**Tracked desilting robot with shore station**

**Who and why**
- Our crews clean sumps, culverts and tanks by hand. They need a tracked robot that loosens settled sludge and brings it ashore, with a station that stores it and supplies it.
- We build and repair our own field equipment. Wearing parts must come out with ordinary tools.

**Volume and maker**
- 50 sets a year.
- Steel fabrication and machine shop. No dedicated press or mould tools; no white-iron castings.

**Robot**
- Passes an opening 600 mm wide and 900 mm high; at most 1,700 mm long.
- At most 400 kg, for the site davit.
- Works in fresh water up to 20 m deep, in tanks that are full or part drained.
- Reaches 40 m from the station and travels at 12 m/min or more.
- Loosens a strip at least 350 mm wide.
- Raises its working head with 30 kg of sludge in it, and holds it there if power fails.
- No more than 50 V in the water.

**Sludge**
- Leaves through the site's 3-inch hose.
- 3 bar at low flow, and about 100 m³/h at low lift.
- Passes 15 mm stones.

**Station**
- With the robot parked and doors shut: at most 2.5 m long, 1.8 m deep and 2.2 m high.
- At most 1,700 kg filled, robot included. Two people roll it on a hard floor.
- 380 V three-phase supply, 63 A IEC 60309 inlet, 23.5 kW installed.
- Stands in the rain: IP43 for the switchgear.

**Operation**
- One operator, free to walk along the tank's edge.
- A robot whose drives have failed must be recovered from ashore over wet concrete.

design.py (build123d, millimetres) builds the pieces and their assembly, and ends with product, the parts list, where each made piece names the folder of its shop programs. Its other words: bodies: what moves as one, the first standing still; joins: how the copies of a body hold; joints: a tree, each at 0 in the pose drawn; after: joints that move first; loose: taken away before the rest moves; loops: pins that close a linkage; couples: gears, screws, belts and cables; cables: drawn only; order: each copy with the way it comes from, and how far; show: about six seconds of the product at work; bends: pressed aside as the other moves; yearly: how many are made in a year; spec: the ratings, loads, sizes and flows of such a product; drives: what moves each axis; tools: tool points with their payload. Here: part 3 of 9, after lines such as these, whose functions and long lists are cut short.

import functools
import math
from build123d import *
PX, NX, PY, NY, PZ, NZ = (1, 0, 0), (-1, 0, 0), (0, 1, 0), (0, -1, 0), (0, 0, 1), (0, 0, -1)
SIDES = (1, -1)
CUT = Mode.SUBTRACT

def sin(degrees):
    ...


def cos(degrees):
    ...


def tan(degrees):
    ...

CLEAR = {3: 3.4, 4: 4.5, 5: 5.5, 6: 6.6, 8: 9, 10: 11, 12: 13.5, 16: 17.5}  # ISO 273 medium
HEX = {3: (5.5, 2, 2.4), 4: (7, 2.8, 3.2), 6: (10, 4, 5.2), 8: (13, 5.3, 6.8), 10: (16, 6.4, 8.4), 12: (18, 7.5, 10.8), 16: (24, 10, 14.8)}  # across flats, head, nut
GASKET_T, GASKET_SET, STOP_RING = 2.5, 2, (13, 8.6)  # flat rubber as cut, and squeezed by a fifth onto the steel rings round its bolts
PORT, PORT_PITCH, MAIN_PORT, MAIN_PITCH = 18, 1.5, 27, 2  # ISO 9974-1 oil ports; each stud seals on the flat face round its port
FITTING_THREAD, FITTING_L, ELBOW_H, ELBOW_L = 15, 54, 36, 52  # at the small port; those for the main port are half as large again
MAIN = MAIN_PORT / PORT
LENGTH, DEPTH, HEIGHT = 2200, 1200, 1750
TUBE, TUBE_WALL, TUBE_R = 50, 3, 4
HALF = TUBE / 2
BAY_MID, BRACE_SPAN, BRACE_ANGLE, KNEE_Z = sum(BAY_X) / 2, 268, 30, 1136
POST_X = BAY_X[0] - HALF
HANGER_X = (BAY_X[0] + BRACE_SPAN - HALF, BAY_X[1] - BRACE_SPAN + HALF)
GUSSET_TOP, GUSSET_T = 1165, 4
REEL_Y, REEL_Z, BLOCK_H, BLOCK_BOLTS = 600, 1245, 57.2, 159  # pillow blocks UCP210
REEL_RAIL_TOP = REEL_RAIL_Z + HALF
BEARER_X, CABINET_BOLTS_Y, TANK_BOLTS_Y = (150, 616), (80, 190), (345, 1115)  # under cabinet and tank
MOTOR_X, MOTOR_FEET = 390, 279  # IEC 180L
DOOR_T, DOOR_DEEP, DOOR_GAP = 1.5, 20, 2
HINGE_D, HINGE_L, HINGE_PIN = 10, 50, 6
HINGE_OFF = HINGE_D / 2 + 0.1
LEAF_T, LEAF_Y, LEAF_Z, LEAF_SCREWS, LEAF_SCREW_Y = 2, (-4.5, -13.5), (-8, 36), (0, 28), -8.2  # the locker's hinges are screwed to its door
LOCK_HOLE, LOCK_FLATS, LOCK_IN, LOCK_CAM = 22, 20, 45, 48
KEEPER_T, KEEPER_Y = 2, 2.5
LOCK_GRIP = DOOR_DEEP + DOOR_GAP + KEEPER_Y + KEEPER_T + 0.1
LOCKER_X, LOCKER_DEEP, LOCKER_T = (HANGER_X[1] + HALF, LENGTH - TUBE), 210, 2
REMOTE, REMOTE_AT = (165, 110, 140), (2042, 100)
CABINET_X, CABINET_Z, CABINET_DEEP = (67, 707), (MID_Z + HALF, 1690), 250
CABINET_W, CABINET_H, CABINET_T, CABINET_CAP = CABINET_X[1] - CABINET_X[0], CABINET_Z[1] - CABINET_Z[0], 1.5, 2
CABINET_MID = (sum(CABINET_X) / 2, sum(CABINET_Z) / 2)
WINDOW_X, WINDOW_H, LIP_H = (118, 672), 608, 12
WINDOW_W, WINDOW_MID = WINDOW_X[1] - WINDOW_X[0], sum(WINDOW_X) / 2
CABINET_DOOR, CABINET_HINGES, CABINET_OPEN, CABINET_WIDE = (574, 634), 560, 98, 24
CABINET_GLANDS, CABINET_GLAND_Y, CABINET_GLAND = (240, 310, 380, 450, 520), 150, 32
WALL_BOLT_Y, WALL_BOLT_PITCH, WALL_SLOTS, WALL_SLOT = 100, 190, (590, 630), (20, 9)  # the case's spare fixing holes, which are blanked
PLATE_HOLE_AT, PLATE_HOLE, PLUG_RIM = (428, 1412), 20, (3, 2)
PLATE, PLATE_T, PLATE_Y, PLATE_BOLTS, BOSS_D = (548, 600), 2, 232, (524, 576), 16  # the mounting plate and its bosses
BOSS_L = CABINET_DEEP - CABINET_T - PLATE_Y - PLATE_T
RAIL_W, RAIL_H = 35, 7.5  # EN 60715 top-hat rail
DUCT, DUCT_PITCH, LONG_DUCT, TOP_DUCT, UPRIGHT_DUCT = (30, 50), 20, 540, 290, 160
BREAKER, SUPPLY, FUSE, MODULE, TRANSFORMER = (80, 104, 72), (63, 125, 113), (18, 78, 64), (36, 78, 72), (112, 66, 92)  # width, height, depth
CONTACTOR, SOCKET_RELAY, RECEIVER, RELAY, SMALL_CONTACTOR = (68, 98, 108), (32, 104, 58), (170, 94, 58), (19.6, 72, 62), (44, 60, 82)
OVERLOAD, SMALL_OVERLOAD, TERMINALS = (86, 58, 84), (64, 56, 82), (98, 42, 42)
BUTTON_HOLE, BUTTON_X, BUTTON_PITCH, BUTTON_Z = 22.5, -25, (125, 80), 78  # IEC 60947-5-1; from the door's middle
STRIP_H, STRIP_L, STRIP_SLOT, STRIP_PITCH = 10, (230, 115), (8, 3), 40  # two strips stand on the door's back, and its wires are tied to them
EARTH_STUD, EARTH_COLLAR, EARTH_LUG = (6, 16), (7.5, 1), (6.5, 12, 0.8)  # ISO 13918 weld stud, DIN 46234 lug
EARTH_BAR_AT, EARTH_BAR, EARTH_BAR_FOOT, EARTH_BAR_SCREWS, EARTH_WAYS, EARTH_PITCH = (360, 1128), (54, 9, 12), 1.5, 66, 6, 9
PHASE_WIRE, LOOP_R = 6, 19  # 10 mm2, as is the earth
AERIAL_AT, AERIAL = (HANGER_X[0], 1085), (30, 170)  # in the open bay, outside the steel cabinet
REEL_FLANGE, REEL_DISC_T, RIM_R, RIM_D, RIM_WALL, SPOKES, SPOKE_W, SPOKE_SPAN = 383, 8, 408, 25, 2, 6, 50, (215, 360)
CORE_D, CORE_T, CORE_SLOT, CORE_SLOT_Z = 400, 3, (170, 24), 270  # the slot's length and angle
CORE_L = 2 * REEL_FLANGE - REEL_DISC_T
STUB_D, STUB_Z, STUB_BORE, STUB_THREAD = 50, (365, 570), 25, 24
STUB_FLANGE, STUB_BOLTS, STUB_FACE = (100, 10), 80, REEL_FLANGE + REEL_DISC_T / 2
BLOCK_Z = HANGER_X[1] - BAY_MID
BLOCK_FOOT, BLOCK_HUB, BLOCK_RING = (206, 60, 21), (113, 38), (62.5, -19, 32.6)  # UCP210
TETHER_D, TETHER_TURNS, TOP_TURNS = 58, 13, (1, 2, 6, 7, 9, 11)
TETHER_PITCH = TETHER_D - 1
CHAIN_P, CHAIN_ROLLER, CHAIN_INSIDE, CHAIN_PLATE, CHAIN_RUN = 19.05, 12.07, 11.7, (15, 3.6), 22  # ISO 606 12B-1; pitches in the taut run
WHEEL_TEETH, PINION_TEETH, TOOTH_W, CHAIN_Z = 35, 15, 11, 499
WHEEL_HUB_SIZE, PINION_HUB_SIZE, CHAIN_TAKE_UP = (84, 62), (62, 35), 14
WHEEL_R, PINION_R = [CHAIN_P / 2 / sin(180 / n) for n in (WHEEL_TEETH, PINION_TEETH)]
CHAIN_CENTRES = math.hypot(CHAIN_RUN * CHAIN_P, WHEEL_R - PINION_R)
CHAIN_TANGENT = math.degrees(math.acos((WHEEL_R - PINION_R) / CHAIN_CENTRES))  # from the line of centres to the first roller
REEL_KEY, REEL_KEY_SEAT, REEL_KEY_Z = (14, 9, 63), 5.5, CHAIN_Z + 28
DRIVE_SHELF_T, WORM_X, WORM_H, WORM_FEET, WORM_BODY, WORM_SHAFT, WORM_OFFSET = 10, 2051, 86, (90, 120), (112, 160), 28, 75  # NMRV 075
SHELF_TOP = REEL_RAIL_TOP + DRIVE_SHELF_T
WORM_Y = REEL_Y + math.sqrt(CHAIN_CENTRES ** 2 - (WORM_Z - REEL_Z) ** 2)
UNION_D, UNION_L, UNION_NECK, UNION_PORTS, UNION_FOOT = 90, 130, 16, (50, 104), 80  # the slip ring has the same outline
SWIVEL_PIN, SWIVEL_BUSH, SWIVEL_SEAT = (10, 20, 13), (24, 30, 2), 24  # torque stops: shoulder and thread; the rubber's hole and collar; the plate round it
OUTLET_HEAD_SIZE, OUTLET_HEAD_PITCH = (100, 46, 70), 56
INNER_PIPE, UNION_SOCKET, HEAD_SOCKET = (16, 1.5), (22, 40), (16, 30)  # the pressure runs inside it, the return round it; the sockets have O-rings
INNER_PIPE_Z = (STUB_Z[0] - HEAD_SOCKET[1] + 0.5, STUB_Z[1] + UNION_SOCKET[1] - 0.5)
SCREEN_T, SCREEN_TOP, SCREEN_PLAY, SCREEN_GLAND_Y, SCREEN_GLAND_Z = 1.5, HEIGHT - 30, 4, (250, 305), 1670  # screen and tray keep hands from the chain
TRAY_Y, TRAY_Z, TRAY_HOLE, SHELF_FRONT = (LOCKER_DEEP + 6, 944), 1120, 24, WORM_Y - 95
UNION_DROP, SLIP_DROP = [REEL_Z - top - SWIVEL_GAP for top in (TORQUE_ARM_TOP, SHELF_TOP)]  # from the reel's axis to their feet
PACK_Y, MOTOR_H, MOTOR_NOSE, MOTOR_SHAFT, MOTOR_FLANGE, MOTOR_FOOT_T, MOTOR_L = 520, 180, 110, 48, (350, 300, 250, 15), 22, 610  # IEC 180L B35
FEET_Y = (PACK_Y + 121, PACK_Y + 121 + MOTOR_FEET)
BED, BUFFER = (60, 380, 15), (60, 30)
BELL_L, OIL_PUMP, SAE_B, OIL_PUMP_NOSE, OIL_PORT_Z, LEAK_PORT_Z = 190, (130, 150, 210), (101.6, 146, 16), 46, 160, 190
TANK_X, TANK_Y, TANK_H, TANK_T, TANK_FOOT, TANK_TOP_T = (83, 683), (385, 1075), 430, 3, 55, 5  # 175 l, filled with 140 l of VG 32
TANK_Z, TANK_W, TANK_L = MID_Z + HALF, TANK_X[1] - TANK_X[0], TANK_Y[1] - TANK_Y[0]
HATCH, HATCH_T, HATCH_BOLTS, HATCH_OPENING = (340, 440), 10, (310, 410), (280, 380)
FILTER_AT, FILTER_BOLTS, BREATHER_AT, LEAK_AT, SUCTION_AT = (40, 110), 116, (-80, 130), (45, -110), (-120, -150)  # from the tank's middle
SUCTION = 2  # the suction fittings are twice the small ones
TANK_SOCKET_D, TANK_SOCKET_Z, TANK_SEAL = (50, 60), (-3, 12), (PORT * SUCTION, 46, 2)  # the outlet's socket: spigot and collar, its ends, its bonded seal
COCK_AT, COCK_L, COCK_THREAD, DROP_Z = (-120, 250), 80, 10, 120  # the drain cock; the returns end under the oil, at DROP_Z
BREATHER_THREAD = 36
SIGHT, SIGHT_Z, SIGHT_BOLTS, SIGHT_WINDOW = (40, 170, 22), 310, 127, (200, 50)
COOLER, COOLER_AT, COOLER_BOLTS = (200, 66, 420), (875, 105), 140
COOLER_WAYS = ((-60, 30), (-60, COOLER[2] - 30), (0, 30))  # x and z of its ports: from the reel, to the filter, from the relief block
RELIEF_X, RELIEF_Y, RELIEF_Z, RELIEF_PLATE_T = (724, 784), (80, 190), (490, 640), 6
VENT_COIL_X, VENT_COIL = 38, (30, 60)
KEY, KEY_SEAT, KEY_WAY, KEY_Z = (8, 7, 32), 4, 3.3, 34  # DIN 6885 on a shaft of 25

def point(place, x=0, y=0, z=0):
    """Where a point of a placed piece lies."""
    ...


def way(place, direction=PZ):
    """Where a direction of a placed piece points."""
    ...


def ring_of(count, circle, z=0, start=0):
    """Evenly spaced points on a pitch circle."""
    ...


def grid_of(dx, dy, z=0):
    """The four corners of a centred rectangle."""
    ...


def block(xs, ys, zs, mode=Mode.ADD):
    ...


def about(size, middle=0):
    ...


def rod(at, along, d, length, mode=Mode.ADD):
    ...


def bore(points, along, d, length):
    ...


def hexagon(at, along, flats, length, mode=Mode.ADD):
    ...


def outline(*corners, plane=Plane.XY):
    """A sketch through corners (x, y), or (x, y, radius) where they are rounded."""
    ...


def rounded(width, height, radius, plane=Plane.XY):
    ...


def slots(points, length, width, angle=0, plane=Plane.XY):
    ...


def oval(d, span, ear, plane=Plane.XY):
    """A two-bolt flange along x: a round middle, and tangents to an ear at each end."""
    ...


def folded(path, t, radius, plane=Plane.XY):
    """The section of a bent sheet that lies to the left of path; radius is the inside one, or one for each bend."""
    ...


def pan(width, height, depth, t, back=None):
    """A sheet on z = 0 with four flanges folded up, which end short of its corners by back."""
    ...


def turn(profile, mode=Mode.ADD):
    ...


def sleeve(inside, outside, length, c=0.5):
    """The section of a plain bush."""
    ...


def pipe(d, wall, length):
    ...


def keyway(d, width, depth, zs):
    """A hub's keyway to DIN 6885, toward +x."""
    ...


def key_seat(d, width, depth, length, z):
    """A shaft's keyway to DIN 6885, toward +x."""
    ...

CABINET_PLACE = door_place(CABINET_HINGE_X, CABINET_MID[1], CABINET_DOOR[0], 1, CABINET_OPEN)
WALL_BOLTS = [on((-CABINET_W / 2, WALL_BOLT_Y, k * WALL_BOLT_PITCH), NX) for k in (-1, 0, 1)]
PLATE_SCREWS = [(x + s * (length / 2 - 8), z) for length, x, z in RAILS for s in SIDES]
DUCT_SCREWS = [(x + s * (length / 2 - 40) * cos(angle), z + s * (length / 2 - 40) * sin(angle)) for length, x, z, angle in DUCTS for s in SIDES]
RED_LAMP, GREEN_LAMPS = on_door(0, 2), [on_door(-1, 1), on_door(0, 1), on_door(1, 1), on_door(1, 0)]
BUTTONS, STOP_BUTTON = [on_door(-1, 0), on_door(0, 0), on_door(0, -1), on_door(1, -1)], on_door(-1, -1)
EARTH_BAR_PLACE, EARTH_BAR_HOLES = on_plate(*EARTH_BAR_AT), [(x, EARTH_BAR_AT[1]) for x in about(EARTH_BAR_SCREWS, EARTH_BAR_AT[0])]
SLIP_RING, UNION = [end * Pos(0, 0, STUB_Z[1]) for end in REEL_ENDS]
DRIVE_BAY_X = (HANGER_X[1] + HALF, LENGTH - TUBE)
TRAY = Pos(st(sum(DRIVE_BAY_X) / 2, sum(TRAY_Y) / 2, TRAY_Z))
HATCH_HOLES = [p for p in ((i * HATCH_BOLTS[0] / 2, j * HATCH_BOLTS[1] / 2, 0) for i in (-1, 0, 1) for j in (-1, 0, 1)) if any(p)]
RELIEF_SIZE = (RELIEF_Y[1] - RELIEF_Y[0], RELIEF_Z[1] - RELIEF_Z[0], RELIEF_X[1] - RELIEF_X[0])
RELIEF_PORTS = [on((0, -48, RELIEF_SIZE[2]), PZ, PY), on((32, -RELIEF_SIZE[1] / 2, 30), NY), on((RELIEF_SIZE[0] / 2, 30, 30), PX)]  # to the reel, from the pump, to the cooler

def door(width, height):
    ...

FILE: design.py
def make_locker_wall():
    half = (LOCKER_X[1] - LOCKER_X[0]) / 2
    with BuildPart() as wall:
        extrude(folded([(half, TUBE), (half, LOCKER_DEEP), (-half, LOCKER_DEEP), (-half, TUBE)], LOCKER_T, LOCKER_T), HEIGHT - TUBE - GUSSET_TOP)
    return wall.part


def make_locker_floor():
    with BuildPart() as floor:
        block(about(LOCKER_X[1] - LOCKER_X[0]), (GUSSET_T, LOCKER_DEEP + 6), (-LOCKER_T, 0))
    return floor.part


def make_keeper():
    with BuildPart() as keeper:
        extrude(outline((0, -25), (24, -18, 4), (24, 18, 4), (0, 25)), KEEPER_T)
    return keeper.part


def make_hinge_pin_half():
    with BuildPart() as half:
        turn([(0, -HINGE_L / 2), (HINGE_D, -HINGE_L / 2, 2.5), (HINGE_D, 0), (HINGE_PIN, 0), (HINGE_PIN, 18, 1), (0, 18)])
    return half.part


def make_hinge_cap_half():
    with BuildPart() as half:
        turn([(HINGE_PIN + 0.15, 0), (HINGE_D, 0), (HINGE_D, HINGE_L / 2, 2.5), (0, HINGE_L / 2), (0, 19), (HINGE_PIN + 0.15, 19)])
    return half.part


def make_hinge_leaf_half():
    xs = (-HINGE_OFF, LEAF_T - HINGE_OFF)
    with BuildPart() as half:
        add(make_hinge_cap_half())
        block(xs, (0, LEAF_Y[0]), (0, HINGE_L / 2 - 3))
        block(xs, LEAF_Y, LEAF_Z)
        bore([(xs[0], LEAF_SCREW_Y, z) for z in LEAF_SCREWS], PX, CLEAR[3], LEAF_T)
    return half.part


def make_lock_housing():
    """A quarter-turn lock; the door's face lies on z = 0."""
    with BuildPart() as housing:
        rod((0, 0, 0), NZ, LOCK_HOLE, LOCK_GRIP - 0.2)
        block(about(LOCK_HOLE), about(LOCK_FLATS), (0, -30), Mode.INTERSECT)
        turn([(0, 0), (28, 0), (28, 5, 1.5), (0, 5)])
        bore([(0, 0, 5)], NZ, 12.1, 40)
    return housing.part


def make_lock_spindle():
    with BuildPart() as spindle:
        rod((0, 0, 5.1), NZ, 12, LOCK_GRIP + 5.1)
        rod((0, 0, 5.1), PZ, 20, 4)
        extrude(slots([(0, 0)], 36, 6, 0, Plane.XY.offset(9)), 14)
        block(about(8), about(8), (-LOCK_GRIP, -LOCK_GRIP - 2.8))
        bore([(0, 0, -LOCK_GRIP - 3)], PZ, 5, 14)
    return spindle.part


def make_lock_cam():
    with BuildPart() as cam:
        extrude(slots([(LOCK_CAM / 2 - 4.5, 0)], LOCK_CAM + 9, 18, 0, Plane.XY.offset(-LOCK_GRIP)), -3)
        block(about(8.05), about(8.05), (0, -2 * LOCK_GRIP), CUT)
    return cam.part


def make_remote():
    """The transmitter's case, with the guard rail round its levers."""
    width, deep, high = REMOTE
    with BuildPart() as remote:
        for z, inset in ((0, 28), (0.62 * high, 16)):
            with BuildSketch(Plane.XY.offset(z)):
                RectangleRounded(width - inset, deep - inset, 12)
        loft()
        extrude(rounded(width - 16, deep - 16, 12, Plane.XY.offset(0.62 * high)), 0.38 * high - 14)
        extrude(rounded(width, deep, 16, Plane.XY.offset(high - 14)), 14)
        extrude(rounded(width - 32, deep - 32, 6, Plane.XY.offset(0.7 * high)), high, mode=CUT)
        extrude(rounded(width - 50, 24, 8, Plane((0, 0, high - 28), PX, NY)), deep, both=True, mode=CUT)
        bore([(0, -deep / 2, z) for z in (22, 44)], PY, 12, 18)
    return remote.part


def make_remote_levers():
    with BuildPart() as levers:
        extrude(rounded(REMOTE[0] - 34, REMOTE[1] - 34, 6), 3)
        for x in (-42, 42):
            rod((x, 0, 3), PZ, 30, 10)
            rod((x, 0, 13), PZ, 12, 24)
        for x in (-14, 0, 14):
            rod((x, -22, 3), PZ, 6, 20)
        rod((0, 16, 3), PZ, 26, 24)  # the stop button
    return levers.part


# Control cabinet


def make_cabinet_wall():
    half = CABINET_W / 2
    with BuildPart() as wall:
        path = [(half, CABINET_CAP), (half, CABINET_DEEP), (-half, CABINET_DEEP), (-half, CABINET_CAP)]
        extrude(folded(path, CABINET_T, CABINET_T), CABINET_H / 2 - CABINET_CAP, both=True)
        bore([point(place) for place in WALL_BOLTS], PX, CLEAR[8], CABINET_T)
        extrude(slots([(x, z) for x, z, _ in grid_of(*WALL_SLOTS)], *WALL_SLOT, 90, Plane.XZ.offset(-CABINET_DEEP)), CABINET_T, mode=CUT)
    return wall.part


def cabinet_cap():
    half = CABINET_W / 2
    extrude(outline((-half, CABINET_CAP), (half, CABINET_CAP), (half, CABINET_DEEP, 2 * CABINET_T), (-half, CABINET_DEEP, 2 * CABINET_T)), CABINET_CAP)


def make_cabinet_top():
    with BuildPart() as top:
        cabinet_cap()
    return top.part


def make_cabinet_floor():
    with BuildPart() as floor:
        cabinet_cap()
        bore([(x - CABINET_MID[0], y, 0) for x in BEARER_X for y in CABINET_BOLTS_Y], PZ, CLEAR[6], CABINET_CAP)
        bore([(x - CABINET_MID[0], CABINET_GLAND_Y, 0) for x in CABINET_GLANDS], PZ, CABINET_GLAND + 0.4, CABINET_CAP)
    return floor.part


def make_cabinet_front():
    with BuildPart() as front:
        block(about(CABINET_W), (0, CABINET_CAP), about(CABINET_H))
        block(about(WINDOW_W, WINDOW_MID - CABINET_MID[0]), (0, CABINET_CAP), about(WINDOW_H), CUT)
    return front.part


def make_cabinet_lip():
    """Half of the rim that keeps water from the opening."""
    x, z = WINDOW_W / 2 + CABINET_T + 1, WINDOW_H / 2 + CABINET_T + 1
    with BuildPart() as lip:
        extrude(folded([(x, CABINET_T - z), (x, z), (-x, z)], CABINET_T, CABINET_T), LIP_H)
    return lip.part


def make_cabinet_door():
    holes = [point(CABINET_PLACE.inverse() * place) for place in (RED_LAMP, *GREEN_LAMPS, *BUTTONS, STOP_BUTTON)]
    with BuildPart() as sheet:
        door(*CABINET_DOOR)
        bore(holes, PZ, BUTTON_HOLE, DOOR_T)
    return sheet.part


def loom_strip(length):
    count = round(length / STRIP_PITCH)
    ties = [(STRIP_PITCH * (k - (count - 1) / 2), STRIP_H / 2) for k in range(count)]
    with BuildPart() as strip:
        extrude(outline((-length / 2, 0), (length / 2, 0), (length / 2, STRIP_H, 3), (-length / 2, STRIP_H, 3), plane=Plane.XZ), DOOR_T / 2, both=True)
        extrude(slots(ties, *STRIP_SLOT, 0, Plane.XZ), DOOR_T, both=True, mode=CUT)
    return strip.part


def make_loom_strip():
    return loom_strip(STRIP_L[0])


def make_short_loom_strip():
    return loom_strip(STRIP_L[1])


BOSS = [(6, 0), (BOSS_D - 0.2, 0, 0.5), (BOSS_D - 0.2, BOSS_L, 0.5), (6, BOSS_L)]


def make_boss():
    with BuildPart() as boss:
        turn(BOSS)
    return boss.part


def make_mounting_plate():
    with BuildPart() as plate:
        extrude(rounded(*PLATE, 4), -PLATE_T)
        bore(grid_of(*PLATE_BOLTS), NZ, CLEAR[6], PLATE_T)
        bore([(x - WINDOW_MID, z - CABINET_MID[1], 0) for x, z in PLATE_SCREWS + DUCT_SCREWS + EARTH_BAR_HOLES], NZ, CLEAR[4], PLATE_T)
        bore([(PLATE_HOLE_AT[0] - WINDOW_MID, PLATE_HOLE_AT[1] - CABINET_MID[1], 0)], NZ, PLATE_HOLE, PLATE_T)
    return plate.part


@functools.cache
def make_rail(length):
    half = [(12.5, 0), (13.5, 0), (13.5, RAIL_H - 1), (RAIL_W / 2, RAIL_H - 1), (RAIL_W / 2, RAIL_H), (12.5, RAIL_H), (12.5, 1)][1:]
    with BuildPart() as rail:
        extrude(outline(*half, *[(-y, z) for y, z in half[::-1]], plane=Plane.YZ), length / 2, both=True)
        bore([(x, 0, 0) for x in about(length - 16)], PZ, CLEAR[4], 1)
    return rail.part

@functools.cache
def make_duct(length):
    """Slotted wiring duct, open toward +z."""
    width, deep = DUCT
    with BuildPart() as duct:
        block(about(length), about(width - 3), (0, deep - 1.5))
        block(about(length), about(width - 2), (deep - 5, deep - 1.5))
        block(about(length), about(width - 6), (1.5, deep), CUT)
        with Locations((0, 0, deep / 2)), GridLocations(DUCT_PITCH, 0, length // DUCT_PITCH - 1, 1):
            Box(8, width, deep - 20, mode=CUT)
        bore([(x, 0, 0) for x in about(length - 80)], PZ, CLEAR[4], 1.5)
    return duct.part


@functools.cache
def make_duct_cover(length):
    width, deep = DUCT
    with BuildPart() as cover:
        block(about(length), about(width), (deep - 7, deep))
        block(about(length), about(width - 2), (deep - 5, deep - 1.5), CUT)
        block(about(length), about(width - 3), (0, deep - 1.5), CUT)
    return cover.part


def rail_device(size, nose, poles):
    """A case that clips over the rail, whose face is z = 0; nose is the height of its raised middle, with a row of terminals on each shoulder."""
    width, height, deep = size
    shoulder = 0.75 * deep
    block(about(width - 0.4), about(height), (-4, shoulder))
    block(about(width - 0.4), about(nose), (shoulder, deep))
    block(about(width), about(RAIL_W + 0.1), (-1.05, 0), CUT)
    block(about(width), about(RAIL_W - 1.2), (-4, 0), CUT)
    screws = [(width * ((k + 0.5) / poles - 0.5), s * (height + nose) / 4, shoulder) for k in range(poles) for s in SIDES]
    bore(screws, NZ, min(9, 0.6 * width / poles, 0.35 * (height - nose)), 6)


def make_breaker():
    with BuildPart() as breaker:
        rail_device(BREAKER, 45, 3)
        block(about(BREAKER[0] - 6), (-12, 0), (BREAKER[2] - 4, BREAKER[2]), CUT)
    return breaker.part


def make_breaker_lever():
    with BuildPart() as lever:
        block(about(BREAKER[0] - 6), (-12, 0), (BREAKER[2] - 4, BREAKER[2] + 9))
    return lever.part


def make_power_supply():
    with BuildPart() as supply:
        rail_device(SUPPLY, 100, 4)
    return supply.part


def make_fuse_holder():
    with BuildPart() as holder:
        rail_device(FUSE, 45, 1)
        block(about(10), (-8, -2), (FUSE[2] - 2, FUSE[2]), CUT)
    return holder.part


def make_module():
    with BuildPart() as module:
        rail_device(MODULE, 62, 3)
        block(about(22), (4, 24), (MODULE[2] - 1.5, MODULE[2]), CUT)
    return module.part


def make_transformer():
    with BuildPart() as transformer:
        rail_device(TRANSFORMER, 56, 1)
    return transformer.part


def make_transformer_terminal():
    with BuildPart() as terminal:
        block(about(30), (TRANSFORMER[1] / 2, TRANSFORMER[1] / 2 + 22), (30, 80))
        bore([(x, TRANSFORMER[1] / 2 + 11, 80) for x in about(13)], NZ, 7, 6)
    return terminal.part


@functools.cache
def make_contactor(size):
    width, height, deep = size
    with BuildPart() as contactor:
        rail_device(size, 0.62 * height, 3 if width > 50 else 4)
        block(about(0.42 * width), about(0.36 * height), (deep - 4, deep), CUT)
    return contactor.part


@functools.cache
def make_armature(size):
    """The tip of a contactor's armature, which shows its state."""
    with BuildPart() as tip:
        block(about(0.3 * size[0]), about(0.12 * size[1]), (size[2] - 4, size[2] + 1))
    return tip.part


def make_timer_socket():
    with BuildPart() as socket:
        rail_device(SOCKET_RELAY, 44, 2)
    return socket.part


def make_receiver():
    width, height, deep = RECEIVER
    with BuildPart() as receiver:
        rail_device(RECEIVER, 66, 1)
        with Locations((0, 0, deep)), GridLocations(9, 42, 14, 2):
            Box(4, 12, 3, mode=CUT)  # windows of the channels' lamps
    return receiver.part


def make_receiver_terminal():
    base = 0.75 * RECEIVER[2]
    with BuildPart() as terminal:
        block(about(140), (36, 46), (base, base + 12))
        bore([(10 * k - 65, 41, base + 12) for k in range(14)], NZ, 4, 4)
    return terminal.part


def make_relay_socket():
    with BuildPart() as socket:
        rail_device((RELAY[0], RELAY[1], 30), 32, 2)
    return socket.part


def make_relay():
    with BuildPart() as relay:
        block(about(RELAY[0] - 2), about(28), (30, RELAY[2]))
        chamfer(relay.edges().group_by(Axis.Z)[-1], 1.5)
    return relay.part


@functools.cache
def make_overload(size):
    with BuildPart() as overload:
        rail_device(size, 22, 4)
        rod((0.3 * size[0], 0, size[2]), PZ, 15, 4)  # the current dial
        block(about(9, 0.4 * size[0]), (-size[1] / 2, 9 - size[1] / 2), (0.6 * size[2], size[2]))  # the reset button
    return overload.part


def make_terminal_strip():
    with BuildPart() as strip:
        rail_device(TERMINALS, 12, 18)
    return strip.part


def make_lamp():
    """The door's outer face lies on z = 0."""
    with BuildPart() as lamp:
        turn([(0, -52), (22, -52, 1), (22, 0), (29, 0), (29, 8), (24, 14, 3), (0, 14)])
        bore([(x, 0, -52) for x in about(10)], PZ, 4, 6)
    return lamp.part


def make_lamp_nut():
    with BuildPart() as nut:
        turn(sleeve(22, 30, 16, 0.8))
    return nut.part


def make_button():
    with BuildPart() as button:
        turn([(0, -20), (22, -20), (22, 0), (29, 0), (29, 11, 1), (24, 11), (24, 10), (0, 10)])
    return button.part


def make_stop_button():
    with BuildPart() as button:
        turn([(0, -20), (22, -20), (22, 0), (29, 0), (29, 12), (22, 12), (22, 18), (40, 18), (40, 30, 5), (0, 30)])
    return button.part


def make_contact_block():
    with BuildPart() as contacts:
        rod((0, 0, 0), PZ, 32, 20)
        block(about(32), about(38), (20, 62))
        bore([(0, 0, 0)], PZ, 22, 20)
        bore(grid_of(16, 24, 62), NZ, 6, 5)
    return contacts.part


def make_earth_stud():
    with BuildPart() as stud:
        rod((0, 0, 0), PZ, *EARTH_STUD)
        rod((0, 0, 0), PZ, *EARTH_COLLAR)
    return stud.part


def make_earth_lug():
    """Its wire leaves toward +x."""
    hole, d, t = EARTH_LUG
    with BuildPart() as lug:
        rod((0, 0, 0), PZ, d, t)
        block((0, 12), about(5), (0, t))
        rod((9, 0, 3.6), PX, 7, 8)
        bore([(0, 0, 0)], PZ, hole, t)
        bore([(9, 0, 3.6)], PX, 4.5, 8)
    return lug.part


def make_earth_bar():
    length, width, deep = EARTH_BAR
    ways = [EARTH_PITCH * (k - (EARTH_WAYS - 1) / 2) for k in range(EARTH_WAYS)]
    with BuildPart() as bar:
        block(about(EARTH_BAR_SCREWS + width), about(width), (0, EARTH_BAR_FOOT))
        block(about(length), about(width), (0, deep))
        for x in ways:
            rod((x, 0, deep), PZ, 7, 4)  # a clamping screw
        bore([(x, -width / 2, deep / 2) for x in ways], PY, PHASE_WIRE, width)
        bore([(x, 0, 0) for x in about(EARTH_BAR_SCREWS)], PZ, CLEAR[4], EARTH_BAR_FOOT)
    return bar.part


def make_aerial():
    d, high = AERIAL
    with BuildPart() as aerial:
        turn([(0, 0), (d, 0), (d, 10), (10, 28), (3, 34), (3, high), (0, high)])
    return aerial.part


# Reel


def make_reel_disc():
    with BuildPart() as disc:
        with BuildSketch() as windows:
            Circle(SPOKE_SPAN[1])
            Circle(SPOKE_SPAN[0], mode=CUT)
            with PolarLocations(RIM_R / 2, SPOKES):
                Rectangle(RIM_R, SPOKE_W, mode=CUT)
            fillet(windows.vertices(), 20)
        rod((0, 0, -REEL_DISC_T / 2), PZ, 2 * RIM_R - RIM_D - 0.1, REEL_DISC_T)
        extrude(windows.sketch, REEL_DISC_T, both=True, mode=CUT)
        bore([(0, 0, -REEL_DISC_T / 2)], PZ, STUB_D + 0.5, REEL_DISC_T)
        bore(ring_of(6, STUB_BOLTS, -REEL_DISC_T / 2), PZ, 8, REEL_DISC_T)
        bore(ring_of(3, 250, -REEL_DISC_T / 2), PZ, 110, REEL_DISC_T)  # hand holes
    return disc.part


RIM_SWEEP = 359.8


def make_reel_rim():
    with BuildPart() as rim:
        with BuildSketch(Plane.XZ):
            with Locations((RIM_R, 0)):
                Circle(RIM_D / 2)
                Circle(RIM_D / 2 - RIM_WALL, mode=CUT)
        revolve(axis=Axis.Z, revolution_arc=RIM_SWEEP)
    return rim.part


def make_reel_core():
    """Rolled; the tether starts through its slot, opposite the seam."""
    with BuildPart() as shell:
        with BuildSketch(Plane.XZ):
            with Locations((CORE_D / 2 - CORE_T / 2, 0)):
                Rectangle(CORE_T, CORE_L)
        revolve(axis=Axis.Z, revolution_arc=RIM_SWEEP)
        with BuildSketch(Plane.XZ.rotated((0, 0, 180 - CORE_SLOT[1] / 2))):
            with Locations((CORE_D / 2, CORE_SLOT_Z)):
                Rectangle(4 * CORE_T, CORE_SLOT[0])
        revolve(axis=Axis.Z, revolution_arc=CORE_SLOT[1], mode=CUT)
    return shell.part


STUB = [(MAIN_PORT, STUB_Z[0]), (STUB_D - 0.01, STUB_Z[0], 1), (STUB_D - 0.01, STUB_Z[1], 1), (MAIN_PORT, STUB_Z[1]),
        (MAIN_PORT, STUB_Z[1] - STUB_THREAD), (STUB_BORE, STUB_Z[1] - STUB_THREAD), (STUB_BORE, STUB_Z[0] + STUB_THREAD), (MAIN_PORT, STUB_Z[0] + STUB_THREAD)]


def make_oil_stub():
    with BuildPart() as stub:
        turn(STUB)
    return stub.part


def make_drive_stub():
    with BuildPart() as stub:
        turn(STUB)
        key_seat(STUB_D, REEL_KEY[0], REEL_KEY_SEAT, REEL_KEY[2], REEL_KEY_Z)
    return stub.part


def make_stub_flange():
    d, t = STUB_FLANGE
    with BuildPart() as flange:
        pipe(d, (d - STUB_D - 0.1) / 2, t)
        bore(ring_of(6, STUB_BOLTS), PZ, CLEAR[8], t)
    return flange.part


def make_tether():
    """Two hoses and a cable in their sleeve, as they lie on the reel; the turns are drawn as rings."""
    first, rise = CORE_D / 2 + TETHER_D / 2, TETHER_D - 4
    turns = [(first + layer * rise, TETHER_PITCH * (k - (TETHER_TURNS - 1) / 2)) for layer,
        ks in enumerate((range(TETHER_TURNS), range(TETHER_TURNS), TOP_TURNS)) for k in ks]
    with BuildPart() as tether:
        with BuildSketch(Plane.XZ):
            with Locations(*turns):
                Circle(TETHER_D / 2)
            with Locations((first + rise / 2, 0)):
                Rectangle(rise, TETHER_PITCH * (TETHER_TURNS - 1))
            with Locations(*[(first + 1.5 * rise, TETHER_PITCH * (k + 0.5 - (TETHER_TURNS - 1) / 2)) for k in TOP_TURNS if k + 1 in TOP_TURNS]):
                Rectangle(rise, TETHER_PITCH)
        revolve(axis=Axis.Z)
    return tether.part


def make_pillow_block():
    """Its foot lies toward -x."""
    (length, width, t), (d, wide) = BLOCK_FOOT, BLOCK_HUB
    with BuildPart() as housing:
        extrude(rounded(length, width, 16, Plane.YZ.offset(-BLOCK_H)), t)
        extrude(outline((t - BLOCK_H, -d / 2 - 6), (0, -d / 2), (0, d / 2), (t - BLOCK_H, d / 2 + 6)), wide / 2, both=True)
        rod((0, 0, -wide / 2), PZ, d - 0.2, wide)
        rod((0, 0, 0), PX, 7, d / 2 + 8)  # grease nipple
        bore([(0, 0, -width / 2)], PZ, BLOCK_RING[0] + 0.1, width)
        for s in SIDES:
            bore([(0, 0, s * 12)], (0, 0, s), 90, width / 2)
        bore([(-BLOCK_H, y, 0) for y in about(BLOCK_BOLTS)], PX, CLEAR[16], t)
    return housing.part


def make_block_ring():
    d, start, end = BLOCK_RING
    with BuildPart() as ring:
        turn([(STUB_D, start), (d, start, 0.6), (d, end, 0.6), (STUB_D, end)])
        bore([(STUB_D / 2 - 2, 0, end - 8)], PX, 10, d)
    return ring.part


@functools.cache
def make_set_screw(d, length):
    """ISO 4026."""
    with BuildPart() as screw:
        rod((0, 0, 0), NZ, d, length)
        hexagon((0, 0, 0), NZ, d / 2, d / 2, CUT)
    return screw.part


def chain_sprocket(count, d, key, hub):
    """A gap points to +x, and so does the keyway."""
    radius, seat = CHAIN_P / 2 / sin(180 / count), CHAIN_ROLLER / 2 + 0.05
    with BuildSketch() as teeth:
        Circle(radius + 4.5)
        with PolarLocations(radius, count):
            Circle(seat, mode=CUT)
            Polygon(*[(x, s * (seat / cos(25) + x * tan(25))) for x, s in ((-seat * sin(25), -1), (5, -1), (5, 1), (-seat * sin(25), 1))], align=None, mode=CUT)
    extrude(teeth.sketch, TOOTH_W / 2, both=True)
    rod((0, 0, 0), PZ, *hub)
    bore([(0, 0, -TOOTH_W)], PZ, d, TOOTH_W + hub[1])
    keyway(d, *key, (-TOOTH_W, hub[1]))
    bore([(0, 0, 20)], PX, 8, hub[0])


def make_chain_wheel():
    with BuildPart() as wheel:
        chain_sprocket(WHEEL_TEETH, STUB_D + 0.02, (REEL_KEY[0], 3.8), WHEEL_HUB_SIZE)
    return wheel.part


def make_pinion():
    with BuildPart() as wheel:
        chain_sprocket(PINION_TEETH, WORM_SHAFT + 0.02, (KEY[0], KEY_WAY), PINION_HUB_SIZE)
    return wheel.part


def make_reel_chain():
    """The large sprocket is at the origin, the small one on +x; the side plates are drawn as two bands."""
    def wrap(centre, radius, count, hand, span):
        angles = [CHAIN_TANGENT + hand * 360 * k / count for k in range(round(span * count / 360) + 1)]
        return [Vector(centre + radius * cos(a), radius * sin(a)) for a in angles]

    large, small = wrap(0, WHEEL_R, WHEEL_TEETH, 1, 360 - 2 * CHAIN_TANGENT), wrap(CHAIN_CENTRES, PINION_R, PINION_TEETH, -1, 2 * CHAIN_TANGENT)
    rollers = large + small + [a + (b - a) * (k / CHAIN_RUN) for a, b in ((large[0], small[0]), (large[-1], small[-1])) for k in range(1, CHAIN_RUN)]
    deep, t = CHAIN_PLATE
    with BuildPart() as chain:
        with BuildSketch() as band:
            for grow, mode in ((deep / 2, Mode.ADD), (-deep / 2, CUT)):
                ends = ((0, WHEEL_R + grow), (CHAIN_CENTRES, PINION_R + grow))
                Polygon(*[(x + r * cos(CHAIN_TANGENT), s * r * sin(CHAIN_TANGENT)) for s in SIDES for x, r in ends[::-s]], align=None, mode=mode)
                for x, r in ends:
                    with Locations((x, 0)):
                        Circle(r, mode=mode)
        extrude([band.face().moved(Pos(0, 0, z)) for z in (CHAIN_INSIDE / 2, -CHAIN_INSIDE / 2 - t)], t, dir=PZ)
        with Locations(*rollers):
            Cylinder(CHAIN_ROLLER / 2, CHAIN_INSIDE)
    return chain.part


def finned_case(d, start, end, fins):
    """An IEC motor's ribbed frame and fan cowl, along z."""
    cowl = end + 0.28 * (start - end)
    with BuildSketch(Plane.XY.offset(start)) as ribs:
        Circle(0.43 * d)
        with PolarLocations(0.45 * d, fins):
            Rectangle(0.09 * d, 0.016 * d)
    extrude(ribs.sketch, cowl - start)
    turn([(0, cowl), (d, cowl), (d, end, 0.07 * d), (0, end)])


def make_worm_motor():
    """Its output lies along x, its motor stands upright."""
    (width, length), top = WORM_BODY, 110
    with BuildPart() as unit:
        with Locations((0, WORM_OFFSET, 0)):
            rod((0, 0, -WORM_H), PZ, 84, WORM_H + top)
            rod((0, 0, top), PZ, 140, 24)
        with BuildPart(mode=Mode.PRIVATE) as motor:
            finned_case(170, top + 24, top + 270, 20)
            block(about(90), (-120, 0), (top + 50, top + 140))
        add(motor.part.moved(Pos(0, WORM_OFFSET, 0)))
        extrude(rounded(length, 2 * WORM_H, 12, Plane.YZ), width / 2, both=True)
        rod((width / 2, 0, 0), PX, 60, 18)  # the ring nut that sets the torque limiter
        bore([(-width / 2, 0, 0)], PX, WORM_SHAFT + 0.1, width - 10)
        bore(grid_of(*WORM_FEET, -WORM_H), PZ, 10, 18)
    return unit.part


def make_worm_shaft():
    """With its key; z = 0 is the sprocket's middle."""
    with BuildPart() as shaft:
        rod((0, 0, -TOOTH_W / 2), PZ, WORM_SHAFT, WORM_X + WORM_BODY[0] / 2 - 10.1 - BAY_MID - CHAIN_Z + TOOTH_W / 2)
        block((0, WORM_SHAFT / 2 + 3), about(KEY[0]), (-2, 32))
    return shaft.part


def make_drive_shelf():
    """With a tongue that keeps the slip ring from turning."""
    left, right, front, rear = HANGER_X[1] + HALF - 20, LENGTH - TUBE, SHELF_FRONT, DEPTH - TUBE
    tongue = BAY_MID + STUB_Z[1] + UNION_FOOT
    with BuildPart() as shelf:
        extrude(outline((left, front, 8), (tongue - SWIVEL_SEAT, front, 20), (tongue - SWIVEL_SEAT, REEL_Y - SWIVEL_SEAT, 10),
            (tongue + SWIVEL_SEAT, REEL_Y - SWIVEL_SEAT, 10), (right - 4, front - 60), (right + 20, front - 60), (right + 20, rear - 4),
                        (right - 4, rear - 4), (right - 4, rear + 20), (left + 24, rear + 20), (left + 24, rear - 4), (left, rear - 4)), DRIVE_SHELF_T)
        feet = [(WORM_X + x, WORM_Y + y + CHAIN_TAKE_UP / 2) for x, y, _ in grid_of(*WORM_FEET)]
        extrude(slots(feet, CHAIN_TAKE_UP + CLEAR[10], CLEAR[10], 90), DRIVE_SHELF_T, mode=CUT)  # the chain is set here
        bore([(BAY_MID + CHAIN_Z, front - 3, 0)], PZ, 36, DRIVE_SHELF_T)  # room for its slack run
        bore([(tongue, REEL_Y, 0)], PZ, SWIVEL_BUSH[0], DRIVE_SHELF_T)
    return shelf.part


def make_chain_screen():
    """Parts the drive from the bay; it is cut out round the pillow block and over the shelf."""
    low, foot, hub = REEL_RAIL_TOP, BLOCK_FOOT[0] / 2 + SCREEN_PLAY, BLOCK_HUB[0] / 2 + 6 + SCREEN_PLAY
    notch = [(foot, low), (foot, low + BLOCK_FOOT[2] + SCREEN_PLAY), (hub, low + BLOCK_FOOT[2] + SCREEN_PLAY), (hub, REEL_Z + hub + 2, hub - 10)]
    corners = [(LOCKER_DEEP, low), *[(REEL_Y + s * y, *rest) for s in SIDES[::-1] for y, *rest in notch[::-s]], (SHELF_FRONT - 1, low), (SHELF_FRONT - 1, SHELF_TOP),
        (DEPTH - TUBE, SHELF_TOP), (DEPTH - TUBE, SCREEN_TOP), (LOCKER_DEEP, SCREEN_TOP)]
    with BuildPart() as screen:
        extrude(outline(*corners, plane=Plane.YZ), SCREEN_T, dir=PX)
        bore([(0, y, SCREEN_GLAND_Z) for y in SCREEN_GLAND_Y], PX, CABINET_GLAND + 0.4, SCREEN_T)
    return screen.part


def make_chain_tray():
    """Closes the drive from below; a key reaches the slip ring's pin through its hole."""
    with BuildPart() as tray:
        pan(DRIVE_BAY_X[1] - DRIVE_BAY_X[0], TRAY_Y[1] - TRAY_Y[0], REEL_RAIL_TOP - TRAY_Z, SCREEN_T)
        bore([(*point(TRAY.inverse() * SLIP_RING, 0, 0, UNION_FOOT)[:2], 0)], PZ, TRAY_HOLE, SCREEN_T)
    return tray.part


def make_torque_arm():
    reach = STUB_Z[1] + UNION_FOOT - BLOCK_Z - HALF
    with BuildPart() as arm:
        extrude(outline((0, -35), (0, 35), (-reach - SWIVEL_SEAT, SWIVEL_SEAT, 10), (-reach - SWIVEL_SEAT, -SWIVEL_SEAT, 10)), -DRIVE_SHELF_T)
        bore([(-reach, 0, 0)], NZ, SWIVEL_BUSH[0], DRIVE_SHELF_T)
    return arm.part


def make_swivel_pin():
    """An ISO 7379 shoulder screw. It is tight on its shoulder, and clamps no plate."""
    d, length, thread = SWIVEL_PIN
    with BuildPart() as pin:
        turn([(0, -thread), (8, -thread, 0.5), (8, 0), (d, 0), (d, length), (16, length), (16, length + 7, 0.5), (0, length + 7)])
        hexagon((0, 0, length + 7), NZ, 5, 4, CUT)
    return pin.part


def make_swivel_bush():
    """Takes the case's drag, and gives 3 mm every way at under 100 N a millimetre, so that the case follows its stub's run-out."""
    (waist, collar, t), inside = SWIVEL_BUSH, SWIVEL_PIN[0]
    return turned([(inside, -t, 0.5), (collar, -t, 1), (collar, 0), (waist + 0.4, 0), (waist + 0.4, DRIVE_SHELF_T, 1), (inside, DRIVE_SHELF_T, 0.5)])


def swivel_case(d, length, drop):
    turn([(40.1, UNION_NECK), (d, UNION_NECK, 2), (d, length, 2), (0, length), (0, length - 10), (40.1, length - 10)])
    rod((-d / 2 + 8, 0, UNION_FOOT), NX, 24, drop - d / 2 + 8)
    bore([(-drop, 0, UNION_FOOT)], PX, 8, SWIVEL_PIN[2] + 2)


def swivel_core(length):
    rod((0, 0, -22), PZ, MAIN_PORT, 22)
    hexagon((0, 0, 0), PZ, 46, UNION_NECK - 0.1)
    rod((0, 0, 0), PZ, 40, length - 10.1)
    bore([(0, 0, -22)], PZ, 20, length)


def make_union_case():
    with BuildPart() as case:
        swivel_case(UNION_D - 6, UNION_L, UNION_DROP)
        for s, z in zip(SIDES, UNION_PORTS):
            rod((0, s * 24, z), (0, s, 0), 42, UNION_D / 2 - 24)
            bore([(0, s * UNION_D / 2, z)], (0, -s, 0), MAIN_PORT, (FITTING_THREAD + 1) * MAIN)
    return case.part


def make_union_core():
    """With the socket of the inner pipe; its ways to the two ports are left out."""
    start, end = UNION_SOCKET
    with BuildPart() as spindle:
        swivel_core(UNION_L)
        turn([(INNER_PIPE[0] + 0.05, start), (24, start), (24, end + 10), (13, end + 10), (13, end), (INNER_PIPE[0] + 0.05, end)])
    return spindle.part


def make_inner_pipe():
    with BuildPart() as tube:
        pipe(*INNER_PIPE, INNER_PIPE_Z[1] - INNER_PIPE_Z[0])
    return tube.part


def make_outlet_head():
    """Parts the inner pipe's way from the one round it."""
    (length, width, high), (start, end) = OUTLET_HEAD_SIZE, HEAD_SOCKET
    with BuildPart() as head:
        rod((0, 0, -22), PZ, MAIN_PORT, 22)
        extrude(rounded(length, width, 12), high)
        turn([(0, -22), (20, -22), (20, start), (INNER_PIPE[0] + 0.05, start), (INNER_PIPE[0] + 0.05, end), (13, end), (13, end + 14), (0, end + 14)], CUT)
        for s, z in zip(SIDES, (end + 8, start - 7)):
            bore([(0, 0, z)], (s, 0, 0), 11, OUTLET_HEAD_PITCH / 2)
            bore([(s * OUTLET_HEAD_PITCH / 2, 0, z - 6)], PZ, 13, high)
        bore([(x, 0, high) for x in about(OUTLET_HEAD_PITCH)], NZ, MAIN_PORT, (FITTING_THREAD + 1) * MAIN)
    return head.part


def make_slip_ring_case():
    with BuildPart() as case:
        swivel_case(UNION_D - 14, UNION_L - 20, SLIP_DROP)
    return case.part


def make_slip_ring_core():
    with BuildPart() as spindle:
        swivel_core(UNION_L - 20)
    return spindle.part


# Power pack


def make_bed():
    with BuildPart() as bed:
        extrude(rounded(*BED[:2], 6), BED[2])
        bore([(0, y, 0) for y in about(MOTOR_FEET)], PZ, 12, BED[2])
    return bed.part


def make_buffer():
    with BuildPart() as buffer:
        rod((0, 0, 0), PZ, *BUFFER)
        rod((0, 0, 1 - BED[2]), PZ, 12, BED[2] - 1 + BUFFER[1] + 37)
    return buffer.part


def make_main_motor():
    """y is up."""
    d, circle, pilot, t = MOTOR_FLANGE
    feet = [PACK_Y - y for y in FEET_Y]
    with BuildPart() as motor:
        turn([(0, 5), (pilot, 5), (pilot, 0), (d, 0), (d, -t), (230, -t), (250, -70), (0, -70)])
        finned_case(350, -70, -MOTOR_L, 32)
        block(about(160), (100, 255), (-110, -270))  # terminal box
        for x in about(MOTOR_FEET):
            block(about(64, x), (-MOTOR_H, MOTOR_FOOT_T - MOTOR_H), (feet[0] + 35, feet[1] - 35))
            block((0.62 * x, 0.8 * x), (-MOTOR_H, -90), (feet[0] + 35, feet[1] - 35))
        bore([(x, -MOTOR_H, z) for x in about(MOTOR_FEET) for z in feet], PY, 14.5, MOTOR_FOOT_T)
        bore(ring_of(4, circle, start=45), NZ, CLEAR[16], t)
        bore([(0, 0, 5)], NZ, MOTOR_SHAFT + 0.1, 105)
    return motor.part


def make_main_shaft():
    with BuildPart() as shaft:
        rod((0, 0, -99.9), PZ, MOTOR_SHAFT, MOTOR_NOSE + 99.9)
        block((0, MOTOR_SHAFT / 2 + 3.5), about(14), (20, MOTOR_NOSE - 5))  # its key
    return shaft.part


def make_bell():
    d, circle, pilot, _ = MOTOR_FLANGE
    with BuildPart() as bell:
        turn([(pilot + 0.1, 0), (d, 0), (d, 22), (pilot + 16, 22), (190, BELL_L), (SAE_B[0] + 0.1, BELL_L), (SAE_B[0] + 0.1, BELL_L - 20), (180, BELL_L - 20),
            (pilot + 0.1, 20)])
        bore(ring_of(4, circle, start=45), PZ, 16, 22)
        bore(ring_of(2, SAE_B[1], BELL_L), NZ, 12, 20)
    return bell.part


def make_jaw_coupling():
    start, end = MOTOR_NOSE - 56, BELL_L - 12
    with BuildPart() as coupling:
        turn([(MOTOR_SHAFT + 0.02, start), (95, start, 2), (95, end - 30), (70, end - 30), (70, end, 2), (25.02, end), (25.02, BELL_L - OIL_PUMP_NOSE - 0.2),
            (0, BELL_L - OIL_PUMP_NOSE - 0.2), (0, MOTOR_NOSE + 0.2), (MOTOR_SHAFT + 0.02, MOTOR_NOSE + 0.2)])
        keyway(MOTOR_SHAFT, 14, 3.8, (start, MOTOR_NOSE))
        keyway(25, KEY[0], KEY_WAY, (BELL_L - OIL_PUMP_NOSE, end))
    return coupling.part


def make_oil_pump():
    (width, height, length), (pilot, span, t) = OIL_PUMP, SAE_B
    with BuildPart() as pump:
        extrude(oval(124, span, 32), t)
        rod((0, 0, 0), NZ, pilot, 9)
        turn([(0, t), (110, t), (110, 40), (width - 4, 70), (width - 4, 120), (0, 120)])
        extrude(rounded(width, height, 20, Plane.XY.offset(120)), length - 120)
        block(about(50), (0, 125), (90, 170))  # the pressure compensator
        bore(ring_of(2, span), PZ, CLEAR[12], t)
        bore([(0, 0, -9)], PZ, 25.1, 69)
        bore([(0, height / 2, LEAK_PORT_Z)], NY, PORT, FITTING_THREAD + 1)
        for s, k in zip(SIDES, (MAIN, SUCTION)):
            bore([(s * width / 2, 0, OIL_PORT_Z)], (-s, 0, 0), PORT * k, (FITTING_THREAD + 1) * k)
    return pump.part


def make_oil_pump_shaft():
    with BuildPart() as shaft:
        rod((0, 0, 59.9), NZ, 25, OIL_PUMP_NOSE + 59.9)
        block((0, 15.5), about(KEY[0]), (-14, 2 - OIL_PUMP_NOSE))  # its key
    return shaft.part


def make_tank_shell():
    half = TANK_W / 2
    with BuildPart() as shell:
        extrude(folded([(-half, TANK_H), (-half, 0), (half, 0), (half, TANK_H)], TANK_T, TANK_T, Plane.XZ), TANK_L / 2, both=True)
        bore([(*SUCTION_AT, 0)], PZ, TANK_SOCKET_D[0] + 0.3, TANK_T)
        bore([(*COCK_AT, 0)], PZ, CABINET_GLAND + 0.4, TANK_T)
    return shell.part


TANK_SOCKET = [(0, TANK_SOCKET_Z[0]), (TANK_SOCKET_D[0], TANK_SOCKET_Z[0], 0.5), (TANK_SOCKET_D[0], TANK_T), (TANK_SOCKET_D[1], TANK_T),
               (TANK_SOCKET_D[1], TANK_SOCKET_Z[1], 1), (0, TANK_SOCKET_Z[1])]


def make_tank_socket():
    """Welded oil-tight into the floor; the suction valve screws through it, and seals on its turned lower face."""
    low, high = TANK_SOCKET_Z
    with BuildPart() as socket:
        turn(TANK_SOCKET)
        bore([(0, 0, low)], PZ, PORT * SUCTION, high - low)
    return socket.part


def make_tank_end():
    with BuildPart() as end:
        block(about(TANK_W), (0, TANK_T), (0, TANK_H))
    return end.part


def make_rear_tank_end():
    with BuildPart() as end:
        add(make_tank_end())
        bore([(0, 0, z) for z in about(SIGHT_BOLTS, SIGHT_Z)], PY, CLEAR[10], TANK_T)
    return end.part


def make_sight_gauge():
    """Its two hollow bolts let the oil in."""
    width, length, deep = SIGHT
    with BuildPart() as gauge:
        extrude(rounded(width, length, 12), deep)
        extrude(slots([(0, 0)], SIGHT_BOLTS - 30, width / 2, 90, Plane.XY.offset(deep)), -3, mode=CUT)
        for y in about(SIGHT_BOLTS):
            rod((0, y, 0), NZ, 10, 16)
            hexagon((0, y, deep), PZ, *HEX[10][:2])
        bore([(0, y, -16) for y in about(SIGHT_BOLTS)], PZ, 4, 16 + deep / 2)
    return gauge.part


def make_ball_valve(d, thread, turned_by):
    """Its lever lies along the flow when it is open."""
    stem = (0.75 * d + 10, 0, 0.3 * COCK_L)
    with BuildPart() as valve:
        rod((0, 0, 0), NZ, d, thread)
        hexagon((0, 0, 0), PZ, d + 12, COCK_L)
        rod((0, 0, stem[2]), PX, 14, stem[0])
        with Locations(Pos(stem) * Rot(turned_by, 0, 0) * Pos(0, 0, 32)):
            Box(3, 18, 88)
        bore([(0, 0, COCK_L)], NZ, d, (FITTING_THREAD + 1) * SUCTION)
        bore([(0, 0, COCK_L)], NZ, d - 12, COCK_L + thread)
    return valve.part


def make_tank_foot():
    with BuildPart() as foot:
        extrude(folded([(0, TANK_FOOT), (0, 0), (TANK_FOOT, 0)], TANK_T, TANK_T, Plane.YZ), HALF, both=True)
        bore([(0, TANK_BOLTS_Y[1] - TANK_Y[1] - TANK_T, 0)], PZ, CLEAR[6], TANK_T)
    return foot.part


def make_baffle():
    """Makes the returning oil go round before it is drawn again."""
    half = TANK_W / 2 - TANK_T - 0.1
    with BuildPart() as baffle:
        extrude(outline((-half, 50), (50 - half, 0), (half - 50, 0), (half, 50), (half, 300), (-half, 300), plane=Plane.XZ), TANK_T)
    return baffle.part


def make_tank_top():
    with BuildPart() as top:
        extrude(rounded(TANK_W + 12, TANK_L + 18, 6), TANK_TOP_T)
        extrude(rounded(*HATCH_OPENING, 20), TANK_TOP_T, mode=CUT)
    return top.part


def hatch_frame(t, hole):
    extrude(rounded(*HATCH, 14), t)
    extrude(rounded(*HATCH_OPENING, 20), t, mode=CUT)
    bore(HATCH_HOLES, PZ, hole, t)


def make_hatch_ring():
    """The tank's top closes its threads from below."""
    with BuildPart() as ring:
        hatch_frame(HATCH_T, 8)
    return ring.part


def make_hatch_gasket():
    with BuildPart() as gasket:
        hatch_frame(GASKET_T, STOP_RING[0] + 0.3)
    return gasket.part


def make_hatch():
    with BuildPart() as hatch:
        extrude(rounded(*HATCH, 14), HATCH_T)
        bore(HATCH_HOLES, PZ, CLEAR[8], HATCH_T)
        for at, d in ((FILTER_AT, 86), (BREATHER_AT, BREATHER_THREAD), (LEAK_AT, PORT + 0.4)):
            bore([(*at, 0)], PZ, d, HATCH_T)
        bore([(FILTER_AT[0], y, 0) for y in about(FILTER_BOLTS, FILTER_AT[1])], PZ, 8, HATCH_T)
    return hatch.part


def make_return_filter():
    with BuildPart() as unit:
        turn([(0, -190), (30, -190), (30, -120), (84, -120, 10), (84, 62), (92, 62), (92, 76, 4), (0, 76)])
        extrude(oval(104, FILTER_BOLTS, 24, Plane((0, 0, 0), PY, PZ)), 10)
        rod((0, 0, 34), PX, 44, 48)
        bore([(48, 0, 34)], NX, MAIN_PORT, (FITTING_THREAD + 1) * MAIN)
        bore(ring_of(2, FILTER_BOLTS, start=90), PZ, CLEAR[8], 10)
    return unit.part


def make_breather():
    """A filler neck with its sieve, under a bayonet cap that breathes."""
    d = BREATHER_THREAD
    with BuildPart() as breather:
        turn([(d - 8, -80), (d - 4, -80), (d - 4, -HATCH_T), (d, -HATCH_T), (d, 0), (46, 0), (46, 20), (60, 20, 2), (60, 62, 8), (0, 62), (0, 40), (d - 8, 40)])
    return breather.part


def make_strainer():
    with BuildPart() as strainer:
        hexagon((0, 0, 0), PZ, 55, 28)
        turn([(0, 28), (86, 28, 2), (86, 150, 2), (0, 150)])
        bore([(0, 0, 0)], PZ, PORT * SUCTION, 140)
    return strainer.part


def make_cooler_shelf():
    left, right = POST_X - 10, HANGER_X[0] - HALF
    with BuildPart() as shelf:
        extrude(outline((left, TUBE), (right, TUBE), (right, 200), (left + 50, 200, 10), (left, 130, 10)), -DRIVE_SHELF_T)
        bore([(x, COOLER_AT[1], 0) for x in about(COOLER_BOLTS, COOLER_AT[0])], NZ, CLEAR[8], DRIVE_SHELF_T)
    return shelf.part

def make_cooler():
    width, deep, high = COOLER
    with BuildPart() as cooler:
        block(about(width), about(deep), (0, high))
        with Locations((0, -deep / 2, high / 2)), GridLocations(14, 0, 13, 1):
            Box(8, 16, high - 120, mode=CUT)  # fins between the tubes
        rod((0, deep / 2, high / 2), PY, width - 6, 60)
        bore([(0, deep / 2 + 60, high / 2)], NY, width - 20, 20)
        rod((0, deep / 2, high / 2), PY, 80, 80)  # the fan's motor
        bore([(x, deep / 2, z) for x, z in COOLER_WAYS], NY, MAIN_PORT, (FITTING_THREAD + 1) * MAIN)
        bore([(x, 0, 0) for x in about(COOLER_BOLTS)], PZ, 8, 12)
    return cooler.part


def make_relief_plate():
    length, high, _ = RELIEF_SIZE
    with BuildPart() as plate:
        back = TUBE - sum(RELIEF_Y) / 2
        extrude(outline((back, -high / 2), (length / 2, -high / 2, 8), (length / 2, high / 2, 8), (back, high / 2)), -RELIEF_PLATE_T)
        bore([(-25, y, 0) for y in about(100)], NZ, CLEAR[10], RELIEF_PLATE_T)
    return plate.part


def make_relief_block():
    length, high, deep = RELIEF_SIZE
    with BuildPart() as valve:
        block(about(length), about(high), (0, deep))
        rod((0, high / 2, deep / 2), PY, 34, 30)  # the setting's cap
        rod((VENT_COIL_X, high / 2, deep / 2), PY, *VENT_COIL)  # the vent valve's coil
        bore([(-25, y, 0) for y in about(100)], PZ, 10, 18)
        for port in RELIEF_PORTS:
            bore([point(port)], way(port, NZ), MAIN_PORT, (FITTING_THREAD + 1) * MAIN)
    return valve.part
